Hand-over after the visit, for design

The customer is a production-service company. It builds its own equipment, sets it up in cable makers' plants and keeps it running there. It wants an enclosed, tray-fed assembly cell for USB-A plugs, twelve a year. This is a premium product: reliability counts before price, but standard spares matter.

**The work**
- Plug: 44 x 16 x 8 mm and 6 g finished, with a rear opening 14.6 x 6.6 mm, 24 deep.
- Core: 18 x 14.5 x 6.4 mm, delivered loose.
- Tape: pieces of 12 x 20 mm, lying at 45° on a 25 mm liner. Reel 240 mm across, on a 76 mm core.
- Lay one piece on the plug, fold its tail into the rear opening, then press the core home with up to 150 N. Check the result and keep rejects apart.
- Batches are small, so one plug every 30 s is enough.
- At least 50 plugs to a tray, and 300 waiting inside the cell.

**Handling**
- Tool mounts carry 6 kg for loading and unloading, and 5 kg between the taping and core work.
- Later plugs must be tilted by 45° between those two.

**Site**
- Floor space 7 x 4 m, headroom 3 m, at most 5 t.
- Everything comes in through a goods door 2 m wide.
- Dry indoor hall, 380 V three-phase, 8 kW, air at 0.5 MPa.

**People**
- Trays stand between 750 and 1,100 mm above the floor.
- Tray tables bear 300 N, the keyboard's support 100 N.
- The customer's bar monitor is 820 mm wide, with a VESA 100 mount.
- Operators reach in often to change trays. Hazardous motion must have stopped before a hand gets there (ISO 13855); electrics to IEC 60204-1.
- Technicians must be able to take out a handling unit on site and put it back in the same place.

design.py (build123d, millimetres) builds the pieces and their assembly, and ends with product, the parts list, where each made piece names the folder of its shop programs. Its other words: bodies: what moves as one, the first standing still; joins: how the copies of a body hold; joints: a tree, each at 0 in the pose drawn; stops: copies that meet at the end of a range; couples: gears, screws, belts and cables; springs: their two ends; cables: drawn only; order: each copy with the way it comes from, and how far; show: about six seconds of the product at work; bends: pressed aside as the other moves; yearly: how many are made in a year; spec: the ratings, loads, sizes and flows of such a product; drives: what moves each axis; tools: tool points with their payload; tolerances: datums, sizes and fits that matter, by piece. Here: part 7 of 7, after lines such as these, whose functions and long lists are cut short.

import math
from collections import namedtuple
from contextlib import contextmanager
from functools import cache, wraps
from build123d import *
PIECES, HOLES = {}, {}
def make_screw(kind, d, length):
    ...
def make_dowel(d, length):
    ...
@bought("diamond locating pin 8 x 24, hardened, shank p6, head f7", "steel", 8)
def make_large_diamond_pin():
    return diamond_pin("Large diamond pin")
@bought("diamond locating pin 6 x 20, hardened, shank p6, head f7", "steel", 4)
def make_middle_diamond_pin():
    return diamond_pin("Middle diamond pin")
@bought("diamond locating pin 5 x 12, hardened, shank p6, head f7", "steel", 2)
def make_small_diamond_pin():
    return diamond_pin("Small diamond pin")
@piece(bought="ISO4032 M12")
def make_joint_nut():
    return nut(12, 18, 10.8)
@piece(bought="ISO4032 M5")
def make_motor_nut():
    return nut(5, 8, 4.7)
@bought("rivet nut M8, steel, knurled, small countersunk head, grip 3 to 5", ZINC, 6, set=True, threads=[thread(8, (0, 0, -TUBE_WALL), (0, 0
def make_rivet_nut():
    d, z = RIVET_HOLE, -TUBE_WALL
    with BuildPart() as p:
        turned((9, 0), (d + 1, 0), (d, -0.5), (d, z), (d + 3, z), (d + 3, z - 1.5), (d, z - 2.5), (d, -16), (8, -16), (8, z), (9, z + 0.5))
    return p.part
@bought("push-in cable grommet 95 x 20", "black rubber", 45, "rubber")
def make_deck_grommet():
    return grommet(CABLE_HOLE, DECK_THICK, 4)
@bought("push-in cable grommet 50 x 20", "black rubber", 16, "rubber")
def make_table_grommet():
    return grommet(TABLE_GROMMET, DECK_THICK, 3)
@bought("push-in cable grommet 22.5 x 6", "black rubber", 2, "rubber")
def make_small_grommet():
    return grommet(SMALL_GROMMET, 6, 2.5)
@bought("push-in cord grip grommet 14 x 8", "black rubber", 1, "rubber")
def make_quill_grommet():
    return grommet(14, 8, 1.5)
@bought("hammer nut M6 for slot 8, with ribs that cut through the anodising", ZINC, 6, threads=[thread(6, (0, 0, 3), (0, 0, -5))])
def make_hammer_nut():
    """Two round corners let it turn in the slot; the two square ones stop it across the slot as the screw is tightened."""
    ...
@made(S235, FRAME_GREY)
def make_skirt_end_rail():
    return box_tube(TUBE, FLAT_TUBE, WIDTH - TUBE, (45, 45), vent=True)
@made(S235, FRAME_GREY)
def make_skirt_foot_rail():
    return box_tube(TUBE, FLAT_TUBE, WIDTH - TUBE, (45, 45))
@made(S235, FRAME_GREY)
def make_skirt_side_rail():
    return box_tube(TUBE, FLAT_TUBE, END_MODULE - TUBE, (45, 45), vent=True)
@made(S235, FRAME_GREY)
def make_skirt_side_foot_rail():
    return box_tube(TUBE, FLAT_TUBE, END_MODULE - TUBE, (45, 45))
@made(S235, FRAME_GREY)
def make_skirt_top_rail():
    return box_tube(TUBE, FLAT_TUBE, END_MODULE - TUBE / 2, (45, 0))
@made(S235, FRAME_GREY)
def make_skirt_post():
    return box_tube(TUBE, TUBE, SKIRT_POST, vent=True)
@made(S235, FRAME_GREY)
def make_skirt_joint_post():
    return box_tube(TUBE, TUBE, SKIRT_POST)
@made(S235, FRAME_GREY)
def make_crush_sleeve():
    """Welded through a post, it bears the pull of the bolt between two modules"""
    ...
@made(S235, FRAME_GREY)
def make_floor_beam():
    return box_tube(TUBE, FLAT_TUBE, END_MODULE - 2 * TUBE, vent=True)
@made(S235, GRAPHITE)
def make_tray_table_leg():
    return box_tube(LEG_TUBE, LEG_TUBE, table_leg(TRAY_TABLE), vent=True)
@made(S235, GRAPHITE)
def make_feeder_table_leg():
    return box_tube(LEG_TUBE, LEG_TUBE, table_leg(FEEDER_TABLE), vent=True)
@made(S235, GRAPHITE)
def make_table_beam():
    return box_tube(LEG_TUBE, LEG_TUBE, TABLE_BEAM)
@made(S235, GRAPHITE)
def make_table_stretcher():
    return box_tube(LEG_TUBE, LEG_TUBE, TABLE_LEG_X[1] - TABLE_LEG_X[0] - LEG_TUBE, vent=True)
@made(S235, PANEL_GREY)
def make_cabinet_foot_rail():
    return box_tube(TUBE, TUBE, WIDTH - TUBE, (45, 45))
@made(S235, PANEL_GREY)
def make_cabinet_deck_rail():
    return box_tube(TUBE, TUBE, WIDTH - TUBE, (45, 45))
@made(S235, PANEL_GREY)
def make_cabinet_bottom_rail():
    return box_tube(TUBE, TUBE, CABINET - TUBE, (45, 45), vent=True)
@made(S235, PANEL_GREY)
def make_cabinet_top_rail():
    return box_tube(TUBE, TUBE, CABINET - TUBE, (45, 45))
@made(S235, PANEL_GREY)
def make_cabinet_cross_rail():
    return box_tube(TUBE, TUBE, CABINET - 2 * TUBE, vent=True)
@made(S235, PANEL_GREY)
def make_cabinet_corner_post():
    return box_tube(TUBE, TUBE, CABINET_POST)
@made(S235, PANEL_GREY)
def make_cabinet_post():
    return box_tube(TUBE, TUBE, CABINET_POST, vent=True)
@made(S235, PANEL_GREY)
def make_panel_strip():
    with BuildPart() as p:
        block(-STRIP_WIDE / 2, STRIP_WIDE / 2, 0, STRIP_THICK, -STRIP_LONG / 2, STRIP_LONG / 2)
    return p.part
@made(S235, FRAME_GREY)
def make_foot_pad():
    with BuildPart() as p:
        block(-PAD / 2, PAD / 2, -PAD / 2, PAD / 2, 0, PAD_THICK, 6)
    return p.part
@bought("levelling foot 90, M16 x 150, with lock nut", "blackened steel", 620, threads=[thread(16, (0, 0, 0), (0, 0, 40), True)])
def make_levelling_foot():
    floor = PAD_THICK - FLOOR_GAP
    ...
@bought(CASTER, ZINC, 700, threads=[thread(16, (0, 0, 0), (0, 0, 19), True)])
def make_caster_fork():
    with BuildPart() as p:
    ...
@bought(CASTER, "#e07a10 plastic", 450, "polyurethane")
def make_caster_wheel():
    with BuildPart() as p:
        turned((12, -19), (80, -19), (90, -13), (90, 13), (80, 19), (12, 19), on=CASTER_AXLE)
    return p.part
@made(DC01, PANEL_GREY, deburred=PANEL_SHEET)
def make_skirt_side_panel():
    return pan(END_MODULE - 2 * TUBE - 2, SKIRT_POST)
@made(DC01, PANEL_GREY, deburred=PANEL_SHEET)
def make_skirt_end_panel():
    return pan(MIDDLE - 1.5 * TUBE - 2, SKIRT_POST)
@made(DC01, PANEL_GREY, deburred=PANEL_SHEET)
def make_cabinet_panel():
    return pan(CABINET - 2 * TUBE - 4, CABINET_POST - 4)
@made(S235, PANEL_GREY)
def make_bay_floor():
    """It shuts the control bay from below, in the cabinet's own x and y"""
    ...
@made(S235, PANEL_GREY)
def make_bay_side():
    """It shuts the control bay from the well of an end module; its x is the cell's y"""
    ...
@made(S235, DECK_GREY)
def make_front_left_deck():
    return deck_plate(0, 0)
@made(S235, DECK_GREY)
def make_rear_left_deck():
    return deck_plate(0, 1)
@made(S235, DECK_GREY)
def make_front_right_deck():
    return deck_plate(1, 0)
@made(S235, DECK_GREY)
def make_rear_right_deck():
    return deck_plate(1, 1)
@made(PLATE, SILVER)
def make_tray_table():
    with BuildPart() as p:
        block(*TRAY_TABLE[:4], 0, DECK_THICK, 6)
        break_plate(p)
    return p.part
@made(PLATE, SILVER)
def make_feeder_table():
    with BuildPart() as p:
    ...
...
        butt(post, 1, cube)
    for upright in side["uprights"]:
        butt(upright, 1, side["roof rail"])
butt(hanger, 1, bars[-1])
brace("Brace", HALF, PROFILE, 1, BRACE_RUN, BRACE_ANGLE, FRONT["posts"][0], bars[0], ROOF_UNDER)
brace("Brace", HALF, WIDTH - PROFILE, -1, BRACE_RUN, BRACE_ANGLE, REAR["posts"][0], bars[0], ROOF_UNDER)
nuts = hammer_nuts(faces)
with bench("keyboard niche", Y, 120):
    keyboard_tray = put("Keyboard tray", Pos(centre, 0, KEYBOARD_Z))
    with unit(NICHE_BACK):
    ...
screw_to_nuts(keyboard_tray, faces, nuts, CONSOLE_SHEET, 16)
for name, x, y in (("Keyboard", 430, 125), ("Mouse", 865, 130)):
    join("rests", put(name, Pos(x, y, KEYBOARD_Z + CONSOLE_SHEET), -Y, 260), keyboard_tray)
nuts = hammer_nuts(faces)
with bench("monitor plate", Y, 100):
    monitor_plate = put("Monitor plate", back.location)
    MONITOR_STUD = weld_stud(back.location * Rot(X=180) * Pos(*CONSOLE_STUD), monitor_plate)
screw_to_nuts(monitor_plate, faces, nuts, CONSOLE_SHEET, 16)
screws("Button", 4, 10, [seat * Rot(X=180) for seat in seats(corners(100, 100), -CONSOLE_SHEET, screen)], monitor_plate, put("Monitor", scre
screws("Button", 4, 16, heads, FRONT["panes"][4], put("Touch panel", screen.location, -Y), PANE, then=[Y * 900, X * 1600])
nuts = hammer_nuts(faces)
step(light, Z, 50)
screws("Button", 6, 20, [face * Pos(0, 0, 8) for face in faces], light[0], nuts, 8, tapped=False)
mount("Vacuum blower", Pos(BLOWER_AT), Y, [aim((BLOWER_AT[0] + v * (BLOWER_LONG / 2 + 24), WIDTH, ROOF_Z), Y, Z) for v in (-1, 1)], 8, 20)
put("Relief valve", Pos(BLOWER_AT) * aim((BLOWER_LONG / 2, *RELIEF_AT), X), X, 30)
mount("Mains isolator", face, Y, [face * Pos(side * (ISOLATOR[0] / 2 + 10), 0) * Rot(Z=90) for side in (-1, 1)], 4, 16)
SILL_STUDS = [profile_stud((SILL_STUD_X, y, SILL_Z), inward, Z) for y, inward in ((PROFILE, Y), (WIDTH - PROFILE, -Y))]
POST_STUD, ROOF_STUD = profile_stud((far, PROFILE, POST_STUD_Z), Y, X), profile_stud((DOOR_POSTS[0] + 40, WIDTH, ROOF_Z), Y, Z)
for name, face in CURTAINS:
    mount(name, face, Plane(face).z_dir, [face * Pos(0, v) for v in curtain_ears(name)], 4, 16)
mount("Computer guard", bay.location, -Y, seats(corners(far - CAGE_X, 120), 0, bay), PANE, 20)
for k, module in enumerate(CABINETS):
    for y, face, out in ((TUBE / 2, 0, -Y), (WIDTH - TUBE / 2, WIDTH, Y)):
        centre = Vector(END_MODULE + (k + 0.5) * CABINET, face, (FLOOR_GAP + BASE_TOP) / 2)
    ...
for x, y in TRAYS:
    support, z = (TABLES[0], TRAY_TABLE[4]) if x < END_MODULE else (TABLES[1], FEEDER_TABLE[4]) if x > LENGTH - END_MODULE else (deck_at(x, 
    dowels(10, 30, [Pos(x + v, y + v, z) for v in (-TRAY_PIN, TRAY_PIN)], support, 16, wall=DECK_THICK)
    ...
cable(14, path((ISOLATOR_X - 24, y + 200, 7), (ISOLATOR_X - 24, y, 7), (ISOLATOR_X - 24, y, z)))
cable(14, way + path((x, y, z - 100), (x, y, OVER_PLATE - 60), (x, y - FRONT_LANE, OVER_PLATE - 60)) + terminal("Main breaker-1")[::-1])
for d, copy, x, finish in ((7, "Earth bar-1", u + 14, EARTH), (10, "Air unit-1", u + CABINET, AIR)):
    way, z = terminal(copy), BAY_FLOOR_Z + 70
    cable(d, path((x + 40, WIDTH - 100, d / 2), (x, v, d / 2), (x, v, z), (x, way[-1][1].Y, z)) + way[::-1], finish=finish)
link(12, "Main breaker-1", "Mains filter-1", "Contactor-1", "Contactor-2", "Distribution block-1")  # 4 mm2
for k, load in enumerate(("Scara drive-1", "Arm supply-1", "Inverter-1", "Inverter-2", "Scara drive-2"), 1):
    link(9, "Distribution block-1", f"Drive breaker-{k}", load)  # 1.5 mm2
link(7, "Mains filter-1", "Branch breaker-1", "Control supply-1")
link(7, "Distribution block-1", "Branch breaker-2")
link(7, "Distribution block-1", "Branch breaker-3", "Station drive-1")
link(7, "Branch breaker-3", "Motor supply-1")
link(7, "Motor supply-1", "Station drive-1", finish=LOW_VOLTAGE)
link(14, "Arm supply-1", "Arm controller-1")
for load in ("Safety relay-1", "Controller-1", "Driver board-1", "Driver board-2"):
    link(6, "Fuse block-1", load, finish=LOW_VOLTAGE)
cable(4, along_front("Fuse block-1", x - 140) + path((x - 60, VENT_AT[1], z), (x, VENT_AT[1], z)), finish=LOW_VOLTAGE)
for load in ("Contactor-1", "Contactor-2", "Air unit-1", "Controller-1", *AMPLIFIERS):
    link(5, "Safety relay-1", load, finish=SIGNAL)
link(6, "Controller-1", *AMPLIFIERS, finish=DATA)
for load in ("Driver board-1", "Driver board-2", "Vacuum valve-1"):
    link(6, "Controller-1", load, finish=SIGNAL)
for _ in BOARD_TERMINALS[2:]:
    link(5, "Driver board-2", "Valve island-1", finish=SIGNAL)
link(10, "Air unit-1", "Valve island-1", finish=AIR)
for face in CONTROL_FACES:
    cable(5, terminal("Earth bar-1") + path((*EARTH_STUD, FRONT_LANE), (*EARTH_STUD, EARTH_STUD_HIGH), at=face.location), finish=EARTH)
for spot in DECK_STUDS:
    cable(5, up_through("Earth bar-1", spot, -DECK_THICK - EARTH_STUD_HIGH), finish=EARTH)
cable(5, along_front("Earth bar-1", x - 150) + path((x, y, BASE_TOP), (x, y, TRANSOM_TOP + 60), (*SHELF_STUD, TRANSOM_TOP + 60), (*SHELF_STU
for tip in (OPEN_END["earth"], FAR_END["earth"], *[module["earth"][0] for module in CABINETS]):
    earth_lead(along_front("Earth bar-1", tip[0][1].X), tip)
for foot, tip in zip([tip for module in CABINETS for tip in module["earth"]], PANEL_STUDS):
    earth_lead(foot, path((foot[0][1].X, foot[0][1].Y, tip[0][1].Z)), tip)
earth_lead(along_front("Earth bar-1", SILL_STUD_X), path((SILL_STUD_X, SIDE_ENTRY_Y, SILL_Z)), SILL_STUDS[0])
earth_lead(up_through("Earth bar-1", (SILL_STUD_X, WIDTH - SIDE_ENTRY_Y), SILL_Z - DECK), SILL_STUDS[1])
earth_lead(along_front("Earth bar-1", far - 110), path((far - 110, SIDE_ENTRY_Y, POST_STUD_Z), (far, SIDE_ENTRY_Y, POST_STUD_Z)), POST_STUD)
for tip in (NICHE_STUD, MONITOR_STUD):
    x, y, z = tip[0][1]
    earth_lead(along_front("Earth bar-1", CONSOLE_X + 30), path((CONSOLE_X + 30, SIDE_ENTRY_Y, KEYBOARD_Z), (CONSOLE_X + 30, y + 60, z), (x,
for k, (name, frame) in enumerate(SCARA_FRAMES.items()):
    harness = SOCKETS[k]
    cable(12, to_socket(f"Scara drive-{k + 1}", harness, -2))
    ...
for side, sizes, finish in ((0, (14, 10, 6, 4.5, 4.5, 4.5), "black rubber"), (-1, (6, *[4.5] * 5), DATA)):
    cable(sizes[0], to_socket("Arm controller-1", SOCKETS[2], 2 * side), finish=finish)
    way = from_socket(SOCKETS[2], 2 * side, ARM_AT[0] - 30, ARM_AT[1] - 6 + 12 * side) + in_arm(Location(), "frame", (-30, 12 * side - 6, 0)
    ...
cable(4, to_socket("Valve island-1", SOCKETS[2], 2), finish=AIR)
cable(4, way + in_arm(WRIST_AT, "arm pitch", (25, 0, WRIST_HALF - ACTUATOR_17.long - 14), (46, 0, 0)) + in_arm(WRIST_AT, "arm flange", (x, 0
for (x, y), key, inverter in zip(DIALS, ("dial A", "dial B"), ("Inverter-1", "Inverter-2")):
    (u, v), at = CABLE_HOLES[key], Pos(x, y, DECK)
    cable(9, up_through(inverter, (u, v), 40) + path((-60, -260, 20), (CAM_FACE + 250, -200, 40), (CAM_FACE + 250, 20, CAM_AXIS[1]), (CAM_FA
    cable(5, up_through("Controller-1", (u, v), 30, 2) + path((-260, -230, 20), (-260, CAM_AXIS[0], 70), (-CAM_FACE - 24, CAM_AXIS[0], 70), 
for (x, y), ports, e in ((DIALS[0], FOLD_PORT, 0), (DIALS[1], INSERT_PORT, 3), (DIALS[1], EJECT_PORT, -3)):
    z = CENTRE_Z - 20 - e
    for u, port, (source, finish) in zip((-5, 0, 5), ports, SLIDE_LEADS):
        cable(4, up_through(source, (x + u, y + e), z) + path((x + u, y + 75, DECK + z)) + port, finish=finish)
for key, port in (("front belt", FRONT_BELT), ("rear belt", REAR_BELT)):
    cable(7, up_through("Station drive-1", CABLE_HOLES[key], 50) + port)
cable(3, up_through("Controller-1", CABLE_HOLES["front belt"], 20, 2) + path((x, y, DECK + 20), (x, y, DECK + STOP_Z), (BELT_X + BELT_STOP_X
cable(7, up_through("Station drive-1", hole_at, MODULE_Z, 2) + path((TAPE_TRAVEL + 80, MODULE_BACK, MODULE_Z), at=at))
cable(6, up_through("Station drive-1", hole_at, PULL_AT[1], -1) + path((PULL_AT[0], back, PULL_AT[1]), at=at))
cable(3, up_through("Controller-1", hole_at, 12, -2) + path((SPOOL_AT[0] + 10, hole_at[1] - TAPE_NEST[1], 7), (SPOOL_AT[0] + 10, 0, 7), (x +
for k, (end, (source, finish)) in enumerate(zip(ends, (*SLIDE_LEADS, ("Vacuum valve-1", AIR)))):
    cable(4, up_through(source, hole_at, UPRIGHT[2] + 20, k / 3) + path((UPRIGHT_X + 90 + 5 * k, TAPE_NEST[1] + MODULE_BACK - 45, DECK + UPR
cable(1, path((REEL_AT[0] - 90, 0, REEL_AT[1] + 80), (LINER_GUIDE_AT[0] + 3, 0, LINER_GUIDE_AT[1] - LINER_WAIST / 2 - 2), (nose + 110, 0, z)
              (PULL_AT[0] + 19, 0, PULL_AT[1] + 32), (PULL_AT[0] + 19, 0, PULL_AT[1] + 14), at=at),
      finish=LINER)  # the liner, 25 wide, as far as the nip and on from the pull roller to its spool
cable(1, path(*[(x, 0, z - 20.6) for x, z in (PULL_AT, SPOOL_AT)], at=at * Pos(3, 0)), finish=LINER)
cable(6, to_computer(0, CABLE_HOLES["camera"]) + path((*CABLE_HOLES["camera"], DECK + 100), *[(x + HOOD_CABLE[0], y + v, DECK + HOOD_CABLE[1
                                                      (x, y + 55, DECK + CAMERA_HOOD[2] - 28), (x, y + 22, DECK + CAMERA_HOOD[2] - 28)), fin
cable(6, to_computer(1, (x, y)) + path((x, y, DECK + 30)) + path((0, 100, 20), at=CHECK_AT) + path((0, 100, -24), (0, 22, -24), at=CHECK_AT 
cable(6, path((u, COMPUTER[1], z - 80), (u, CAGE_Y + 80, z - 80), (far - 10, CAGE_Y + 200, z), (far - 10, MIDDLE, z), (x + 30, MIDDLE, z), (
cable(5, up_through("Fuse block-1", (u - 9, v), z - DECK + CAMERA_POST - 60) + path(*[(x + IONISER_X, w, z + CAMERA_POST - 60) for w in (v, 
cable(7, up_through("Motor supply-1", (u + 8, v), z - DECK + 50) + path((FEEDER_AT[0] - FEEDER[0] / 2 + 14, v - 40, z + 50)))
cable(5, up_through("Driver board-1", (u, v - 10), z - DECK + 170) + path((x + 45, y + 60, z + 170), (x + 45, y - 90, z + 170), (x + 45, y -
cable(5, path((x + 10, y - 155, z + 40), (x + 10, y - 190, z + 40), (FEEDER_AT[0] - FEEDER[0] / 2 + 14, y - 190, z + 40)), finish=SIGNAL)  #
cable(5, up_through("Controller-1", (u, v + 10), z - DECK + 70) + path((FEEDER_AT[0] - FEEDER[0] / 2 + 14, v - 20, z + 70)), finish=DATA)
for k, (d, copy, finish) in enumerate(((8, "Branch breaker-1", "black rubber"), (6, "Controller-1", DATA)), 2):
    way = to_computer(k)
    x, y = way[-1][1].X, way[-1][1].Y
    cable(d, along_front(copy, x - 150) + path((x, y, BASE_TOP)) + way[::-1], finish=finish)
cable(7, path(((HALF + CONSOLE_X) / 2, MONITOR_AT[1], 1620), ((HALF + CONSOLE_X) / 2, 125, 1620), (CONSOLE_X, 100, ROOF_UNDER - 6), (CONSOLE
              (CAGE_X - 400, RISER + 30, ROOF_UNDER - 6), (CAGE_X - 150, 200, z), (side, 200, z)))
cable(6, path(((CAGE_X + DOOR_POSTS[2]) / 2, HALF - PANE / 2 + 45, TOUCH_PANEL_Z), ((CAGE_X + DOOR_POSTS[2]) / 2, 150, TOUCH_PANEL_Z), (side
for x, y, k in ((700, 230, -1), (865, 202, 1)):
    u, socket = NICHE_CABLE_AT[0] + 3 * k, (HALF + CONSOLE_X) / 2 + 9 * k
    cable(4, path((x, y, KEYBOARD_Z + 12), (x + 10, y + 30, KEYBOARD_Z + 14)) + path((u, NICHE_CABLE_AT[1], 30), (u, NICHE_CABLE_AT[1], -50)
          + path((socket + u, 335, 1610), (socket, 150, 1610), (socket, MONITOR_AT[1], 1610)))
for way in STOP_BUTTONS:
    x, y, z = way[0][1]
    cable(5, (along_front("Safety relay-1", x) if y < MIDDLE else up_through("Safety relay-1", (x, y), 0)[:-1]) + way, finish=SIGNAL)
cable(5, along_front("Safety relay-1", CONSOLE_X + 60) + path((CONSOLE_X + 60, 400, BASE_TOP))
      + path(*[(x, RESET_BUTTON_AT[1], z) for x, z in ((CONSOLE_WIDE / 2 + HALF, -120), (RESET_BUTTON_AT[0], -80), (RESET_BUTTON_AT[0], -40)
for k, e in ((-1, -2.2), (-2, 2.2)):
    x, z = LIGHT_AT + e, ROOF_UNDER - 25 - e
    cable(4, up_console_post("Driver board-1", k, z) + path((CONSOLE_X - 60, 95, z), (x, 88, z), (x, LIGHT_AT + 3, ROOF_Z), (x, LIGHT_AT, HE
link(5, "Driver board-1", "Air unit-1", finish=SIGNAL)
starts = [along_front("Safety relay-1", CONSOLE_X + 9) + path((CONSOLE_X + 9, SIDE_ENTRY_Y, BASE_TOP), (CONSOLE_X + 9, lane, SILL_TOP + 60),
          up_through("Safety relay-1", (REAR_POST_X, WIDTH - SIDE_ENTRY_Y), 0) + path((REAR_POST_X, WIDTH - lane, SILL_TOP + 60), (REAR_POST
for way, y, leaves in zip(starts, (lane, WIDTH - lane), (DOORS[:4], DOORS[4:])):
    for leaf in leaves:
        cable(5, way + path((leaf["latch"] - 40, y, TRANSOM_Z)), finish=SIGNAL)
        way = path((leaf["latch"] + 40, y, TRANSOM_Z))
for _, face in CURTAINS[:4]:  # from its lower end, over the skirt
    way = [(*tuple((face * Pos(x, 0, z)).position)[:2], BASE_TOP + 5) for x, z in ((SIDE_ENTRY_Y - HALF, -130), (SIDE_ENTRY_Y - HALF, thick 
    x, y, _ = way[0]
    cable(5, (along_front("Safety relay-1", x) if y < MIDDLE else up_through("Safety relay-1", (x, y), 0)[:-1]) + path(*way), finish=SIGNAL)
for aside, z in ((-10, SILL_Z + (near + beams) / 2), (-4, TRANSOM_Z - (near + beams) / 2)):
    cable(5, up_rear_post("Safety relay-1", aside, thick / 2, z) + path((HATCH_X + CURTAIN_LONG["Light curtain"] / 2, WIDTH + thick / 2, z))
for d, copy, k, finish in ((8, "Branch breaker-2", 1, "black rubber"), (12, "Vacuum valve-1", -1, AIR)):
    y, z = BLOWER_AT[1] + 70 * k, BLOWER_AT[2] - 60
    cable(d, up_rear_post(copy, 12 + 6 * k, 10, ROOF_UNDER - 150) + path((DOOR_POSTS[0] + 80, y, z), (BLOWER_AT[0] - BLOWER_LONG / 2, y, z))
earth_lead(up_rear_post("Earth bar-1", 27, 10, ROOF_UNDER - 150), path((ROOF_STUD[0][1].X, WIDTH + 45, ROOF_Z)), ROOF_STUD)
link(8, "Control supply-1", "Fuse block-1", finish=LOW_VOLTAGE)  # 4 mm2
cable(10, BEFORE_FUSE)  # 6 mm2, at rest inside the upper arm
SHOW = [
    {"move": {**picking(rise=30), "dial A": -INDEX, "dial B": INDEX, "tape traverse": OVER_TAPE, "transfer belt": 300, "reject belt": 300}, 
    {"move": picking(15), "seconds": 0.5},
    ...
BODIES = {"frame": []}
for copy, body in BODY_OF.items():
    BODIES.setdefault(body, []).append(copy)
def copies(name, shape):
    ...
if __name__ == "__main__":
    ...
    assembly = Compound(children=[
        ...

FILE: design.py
        *copies("Upright foot", make_upright_foot()),  # Upright foot
        *copies("Tape module", make_tape_module()),  # Tape module
        *copies("Module carriage", make_module_carriage()),  # Module carriage
        *copies("Head plate", make_head_plate()),  # Head plate
        *copies("Air slide", make_air_slide()),  # Air slide
        *copies("Air slide table", make_air_slide_table()),  # Air slide table
        *copies("Vacuum rod", make_vacuum_rod()),  # Vacuum rod
        *copies("Vacuum pad", make_vacuum_pad()),  # Vacuum pad
        *copies("Tucker", make_tucker()),  # Tucker
        *copies("Tube fitting", make_tube_fitting()),  # Tube fitting
        *copies("Feed plate", make_feed_plate()),  # Feed plate
        *copies("Peel plate", make_peel_plate()),  # Peel plate
        *copies("Liner guide", make_liner_guide()),  # Liner guide
        *copies("Feed motor", make_feed_motor()),  # Feed motor
        *copies("Feed rotor", make_feed_rotor()),  # Feed rotor
        *copies("Pull roller", make_pull_roller()),  # Pull roller
        *copies("Spindle", make_spindle()),  # Spindle
        *copies("Pinch roller", make_pinch_roller()),  # Pinch roller
        *copies("Pinch bush", make_pinch_bush()),  # Pinch bush
        *copies("Pinch lever", make_pinch_lever()),  # Pinch lever
        *copies("Lever screw", make_lever_screw()),  # Lever screw
        *copies("Pinch spring", make_pinch_spring()),  # Pinch spring
        *copies("Spring block", make_spring_block()),  # Spring block
        *copies("Liner spool", make_liner_spool()),  # Liner spool
        *copies("Spool belt", make_spool_belt()),  # Spool belt
        *copies("Reel hub", make_reel_hub()),  # Reel hub
        *copies("Hub ring", make_hub_ring()),  # Hub ring

        *copies("Drag washer", make_drag_washer()),  # Drag washer
        *copies("Tape reel", make_tape_reel()),  # Tape reel
        *copies("Camera hood", make_camera_hood()),  # Camera hood
        *copies("Hood post", make_hood_post()),  # Hood post
        *copies("Camera post", make_camera_post()),  # Camera post
        *copies("Camera bar", make_camera_bar()),  # Camera bar
        *copies("Camera arm", make_camera_arm()),  # Camera arm
        *copies("Camera bracket", make_camera_bracket()),  # Camera bracket
        *copies("Ioniser", make_ioniser()),  # Ioniser
        *copies("Light controller", make_light_controller()),  # Light controller
        *copies("Part feeder", make_part_feeder()),  # Part feeder
        *copies("Left control plate", make_left_control_plate()),  # Left control plate
        *copies("Right control plate", make_right_control_plate()),  # Right control plate
        *copies("Cable entry", make_cable_entry()),  # Cable entry
        *copies("Filter fan", make_filter_fan()),  # Filter fan
        *copies("Outlet filter", make_outlet_filter()),  # Outlet filter
        *copies("Driver board", make_driver_board()),  # Driver board
        *copies("Board spacer", make_board_spacer()),  # Board spacer
        *copies("Earth stud", make_earth_stud()),  # Earth stud
        *copies("Earth weld stud", make_earth_weld_stud()),  # Earth weld stud
        *copies("Main breaker", make_main_breaker()),  # Main breaker
        *copies("Branch breaker", make_branch_breaker()),  # Branch breaker
        *copies("Drive breaker", make_drive_breaker()),  # Drive breaker
        *copies("Distribution block", make_distribution_block()),  # Distribution block
        *copies("Fuse block", make_fuse_block()),  # Fuse block
        *copies("Arm fuse", make_arm_fuse()),  # Arm fuse
        *copies("Harness socket", make_harness_socket()),  # Harness socket
        *copies("Arm socket", make_arm_socket()),  # Arm socket
        *copies("Mains clamp", make_mains_clamp()),  # Mains clamp
        *copies("Mains filter", make_mains_filter()),  # Mains filter
        *copies("Contactor", make_contactor()),  # Contactor
        *copies("Control supply", make_control_supply()),  # Control supply
        *copies("Motor supply", make_motor_supply()),  # Motor supply
        *copies("Arm supply", make_arm_supply()),  # Arm supply
        *copies("Safety relay", make_safety_relay()),  # Safety relay
        *copies("Controller", make_controller()),  # Controller
        *copies("Scara drive", make_scara_drive()),  # Scara drive
        *copies("Arm controller", make_arm_controller()),  # Arm controller
        *copies("Inverter", make_inverter()),  # Inverter
        *copies("Station drive", make_station_drive()),  # Station drive
        *copies("Valve island", make_valve_island()),  # Valve island
        *copies("Air unit", make_air_unit()),  # Air unit
        *copies("Vacuum valve", make_vacuum_valve()),  # Vacuum valve
        *copies("Earth bar", make_earth_bar()),  # Earth bar
        *copies("Button screw M4x8, thread lock", make_screw("Button", 4, 8)),  # Button screw M4x8, thread lock
        *copies("Button screw M4x10", make_screw("Button", 4, 10)),  # Button screw M4x10
        *copies("Button screw M4x10, thread lock", make_screw("Button", 4, 10)),  # Button screw M4x10, thread lock
        *copies("Button screw M4x12", make_screw("Button", 4, 12)),  # Button screw M4x12
        *copies("Button screw M4x12, thread lock", make_screw("Button", 4, 12)),  # Button screw M4x12, thread lock
        *copies("Button screw M4x16", make_screw("Button", 4, 16)),  # Button screw M4x16
        *copies("Button screw M4x20", make_screw("Button", 4, 20)),  # Button screw M4x20
        *copies("Button screw M5x10", make_screw("Button", 5, 10)),  # Button screw M5x10
        *copies("Button screw M5x20", make_screw("Button", 5, 20)),  # Button screw M5x20
        *copies("Button screw M6x12", make_screw("Button", 6, 12)),  # Button screw M6x12
        *copies("Button screw M6x16", make_screw("Button", 6, 16)),  # Button screw M6x16
        *copies("Button screw M6x20", make_screw("Button", 6, 20)),  # Button screw M6x20
        *copies("Button screw M6x30", make_screw("Button", 6, 30)),  # Button screw M6x30
        *copies("Button screw M8x35", make_screw("Button", 8, 35)),  # Button screw M8x35
        *copies("Button screw M8x50", make_screw("Button", 8, 50)),  # Button screw M8x50
        *copies("Button screw M8x55", make_screw("Button", 8, 55)),  # Button screw M8x55
        *copies("Button screw M8x60", make_screw("Button", 8, 60)),  # Button screw M8x60
        *copies("Cap screw M3x6, thread lock", make_screw("Cap", 3, 6)),  # Cap screw M3x6, thread lock
        *copies("Cap screw M3x8, thread lock", make_screw("Cap", 3, 8)),  # Cap screw M3x8, thread lock
        *copies("Cap screw M3x12, thread lock", make_screw("Cap", 3, 12)),  # Cap screw M3x12, thread lock
        *copies("Cap screw M4x10, thread lock", make_screw("Cap", 4, 10)),  # Cap screw M4x10, thread lock
        *copies("Cap screw M4x12, thread lock", make_screw("Cap", 4, 12)),  # Cap screw M4x12, thread lock
        *copies("Cap screw M4x16, thread lock", make_screw("Cap", 4, 16)),  # Cap screw M4x16, thread lock
        *copies("Cap screw M4x20, thread lock", make_screw("Cap", 4, 20)),  # Cap screw M4x20, thread lock
        *copies("Cap screw M4x30, thread lock", make_screw("Cap", 4, 30)),  # Cap screw M4x30, thread lock
        *copies("Cap screw M4x40, thread lock", make_screw("Cap", 4, 40)),  # Cap screw M4x40, thread lock
        *copies("Cap screw M5x16, thread lock", make_screw("Cap", 5, 16)),  # Cap screw M5x16, thread lock
        *copies("Cap screw M5x20, thread lock", make_screw("Cap", 5, 20)),  # Cap screw M5x20, thread lock
        *copies("Cap screw M5x25, thread lock", make_screw("Cap", 5, 25)),  # Cap screw M5x25, thread lock
        *copies("Cap screw M5x30, nylon patch", make_screw("Cap", 5, 30)),  # Cap screw M5x30, nylon patch
        *copies("Cap screw M5x50, thread lock", make_screw("Cap", 5, 50)),  # Cap screw M5x50, thread lock
        *copies("Cap screw M6x16, thread lock", make_screw("Cap", 6, 16)),  # Cap screw M6x16, thread lock
        *copies("Cap screw M6x20, thread lock", make_screw("Cap", 6, 20)),  # Cap screw M6x20, thread lock
        *copies("Cap screw M6x25, thread lock", make_screw("Cap", 6, 25)),  # Cap screw M6x25, thread lock
        *copies("Cap screw M6x30, thread lock", make_screw("Cap", 6, 30)),  # Cap screw M6x30, thread lock
        *copies("Cap screw M6x35, thread lock", make_screw("Cap", 6, 35)),  # Cap screw M6x35, thread lock
        *copies("Cap screw M6x45, thread lock", make_screw("Cap", 6, 45)),  # Cap screw M6x45, thread lock
        *copies("Cap screw M8x20, thread lock", make_screw("Cap", 8, 20)),  # Cap screw M8x20, thread lock
        *copies("Cap screw M8x25, thread lock", make_screw("Cap", 8, 25)),  # Cap screw M8x25, thread lock
        *copies("Cap screw M8x30, thread lock", make_screw("Cap", 8, 30)),  # Cap screw M8x30, thread lock
        *copies("Cap screw M8x40, thread lock", make_screw("Cap", 8, 40)),  # Cap screw M8x40, thread lock
        *copies("Cap screw M8x160, thread lock", make_screw("Cap", 8, 160)),  # Cap screw M8x160, thread lock
        *copies("Cap screw M10x30, thread lock", make_screw("Cap", 10, 30)),  # Cap screw M10x30, thread lock
        *copies("Cap screw M10x35, thread lock", make_screw("Cap", 10, 35)),  # Cap screw M10x35, thread lock
        *copies("Cap screw M10x45, thread lock", make_screw("Cap", 10, 45)),  # Cap screw M10x45, thread lock
        *copies("Cap screw M12x30, thread lock", make_screw("Cap", 12, 30)),  # Cap screw M12x30, thread lock
        *copies("Cap screw M12x35, thread lock", make_screw("Cap", 12, 35)),  # Cap screw M12x35, thread lock
        *copies("Cap screw M12x180, thread lock", make_screw("Cap", 12, 180)),  # Cap screw M12x180, thread lock
        *copies("Countersunk screw M5x20, thread lock", make_screw("Countersunk", 5, 20)),  # Countersunk screw M5x20, thread lock
        *copies("Countersunk screw M6x25, thread lock", make_screw("Countersunk", 6, 25)),  # Countersunk screw M6x25, thread lock
        *copies("Countersunk screw M8x25, thread lock", make_screw("Countersunk", 8, 25)),  # Countersunk screw M8x25, thread lock
        *copies("Countersunk screw M8x35, thread lock", make_screw("Countersunk", 8, 35)),  # Countersunk screw M8x35, thread lock
        *copies("Dowel 6x20", make_dowel(6, 20)),  # Dowel 6x20
        *copies("Dowel 8x24", make_dowel(8, 24)),  # Dowel 8x24
        *copies("Dowel 8x40", make_dowel(8, 40)),  # Dowel 8x40
        *copies("Dowel 10x30", make_dowel(10, 30)),  # Dowel 10x30
        *copies("Dowel 12x35", make_dowel(12, 35)),  # Dowel 12x35
        *copies("Set screw M4x6, thread lock", make_screw("Set", 4, 6)),  # Set screw M4x6, thread lock
        *copies("Set screw M5x6, thread lock", make_screw("Set", 5, 6)),  # Set screw M5x6, thread lock
        *copies("Set screw M5x12, thread lock", make_screw("Set", 5, 12)),  # Set screw M5x12, thread lock
        *copies("Set screw M6x8, thread lock", make_screw("Set", 6, 8)),  # Set screw M6x8, thread lock
        *copies("Set screw M6x12, thread lock", make_screw("Set", 6, 12)),  # Set screw M6x12, thread lock
    ])

product = {
    "name": "USB connector assembly cell",
    "yearly": 12,

    "pieces": PIECES,
    "bodies": BODIES,
    "joins": JOINS,
    "joints": JOINTS,
    "stops": STOPS,
    "couples": COUPLES,
    "springs": SPRINGS,
    "bends": [["Vacuum pad-1", "Usb plug-3"]],  # the bellows give as the pad lays the tape
    "drives": DRIVES,
    # The payloads are those of the three arms' flanges and of the tape head; in the cycle they carry a plug of 6 g or a strip of tape.
    # Each arm could reach the guard or its neighbour: the controllers' work zones keep it off them.
    # Toward the guard these are safely limited positions; the six-axis arm, which has no end stops, comes to rest at least 100 from the walls and 20 from the roof.
    "tools": TOOLS,
    # Rails: 380 V three-phase 25 A through the padlockable isolator, the main breaker and the filter. The gear stands in a shut bay that opens only with a tool.
    #   Branch breaker 1 feeds the control supply and the vision computer, whose leads power the monitor, the touch panel and the five cameras.
    #   24 V 20 A from the control supply: safety relay with locks and curtains, PLC, both driver boards, filter fan and ioniser; no axis hangs on it.
    #   Each of these has its way of the fuse block: T6.3 for the relay and for each board, T2 for the PLC, T1 for the fan and for the ioniser.
    #   Behind the two contactors the distribution block feeds five 10 A breakers: 230 V 9 A for each SCARA drive, on a phase of its own, 380 V 2 A for each inverter,
    #   and 380 V 8 A for the arm supply, which gives 48 V 100 A, 150 A peak (the arm takes 66 and 140). Branch breaker 2 feeds the blower; branch breaker 3 the
    #   station drive and the motor supply, whose 24 V 20 A go to the belt motors, the stepper and the feeder.
    #   Air: 0.5 MPa from the air unit to the valve island. Vacuum: 9 kPa from the blower through the vacuum valve, which the PLC switches and reads, to the pad.
    # SCARAs: each four-axis drive (15 A peak an axis, with the brake outputs of lift and roll) goes to a socket under the deck, as do the gripper's tube and the camera's lead.
    #   From there the swing motor has a lead of its own; the elbow, lift and roll motors and their encoders are reached by the harness and the connector block.
    # Six-axis arm: each actuator has its driver, encoder and brake inside; 48 V and EtherCAT run from the arm controller to its socket, and on from one to the next.
    #   The pair keeps 6 mm2, which bears a short until the supply latches off, as far as the fuse holder under the drive beam's cover. There it parts:
    #   15 A guard the elbow's 1.5 mm2, and 10 A the wrist's 1 mm2. The elbow actuator's 48 V outlet is capped.
    # Dials: an inverter each, with the brake's output; the cycle switches go to the PLC. Belts, tape module and feed stepper: the station drive; their part sensors go to the PLC.
    # Driver board 1 switches the light controller, the stack light and the soft-start valve, board 2 the valves of the slides and the grippers.
    # Four stop buttons, two chains of door switches and three pairs of light curtains each have an input of the safety relay. On any of them it has all six drives brake (SS1),
    #   takes their torque off 0.5 s later (STO) and dumps the air; a stop button then opens both contactors too. The doors unlock only after that; the reset button restarts.
    #   Without power the lifts, the roll axes, the dials and the six-axis arm close their brakes, and the SCARA drives short the swing and elbow motors.
    # Earth: from the supply to the earth bar, and on to studs on the control plates, decks, four frames, cabinet panels, console, both sills, the rear roof rail, a post and the shelf.
    "cables": CABLES,
    # Nests and the robots' feet are set to their stations, and cheeks and beams to their bearings, and screwed down; the reamer then goes through both pieces for the dowels.
    # The welded frames are bolted up and levelled before they are drilled, through the holes of the decks, tables, sills, plates and panels that they carry.
    "tolerances": {"together": [
        ["Dial ring", "Nest"], ["Front left deck", "Arm base"], ["Turret", "Drive cheek"], ["Turret", "Idle cheek"], ["Upper arm", "Drive beam"], ["Upper arm", "Idle beam"],
        ["Front left deck", "Scara base"], ["Front right deck", "Scara base"]]},
    "order": ORDER[0],
    "show": SHOW,
    "spec": {
        "size": [6042, 3460, 2570],
        "grams": 4000000,
        "volts": 380,
        "watts": 8000,
        "mates": [["Monitor plate-1", "VESA 100"]],
        "loads": [{"on": "Tray table-1", "newtons": 300}, {"on": "Feeder table-1", "newtons": 300}, {"on": "Keyboard tray-1", "newtons": 100}],
    },
}
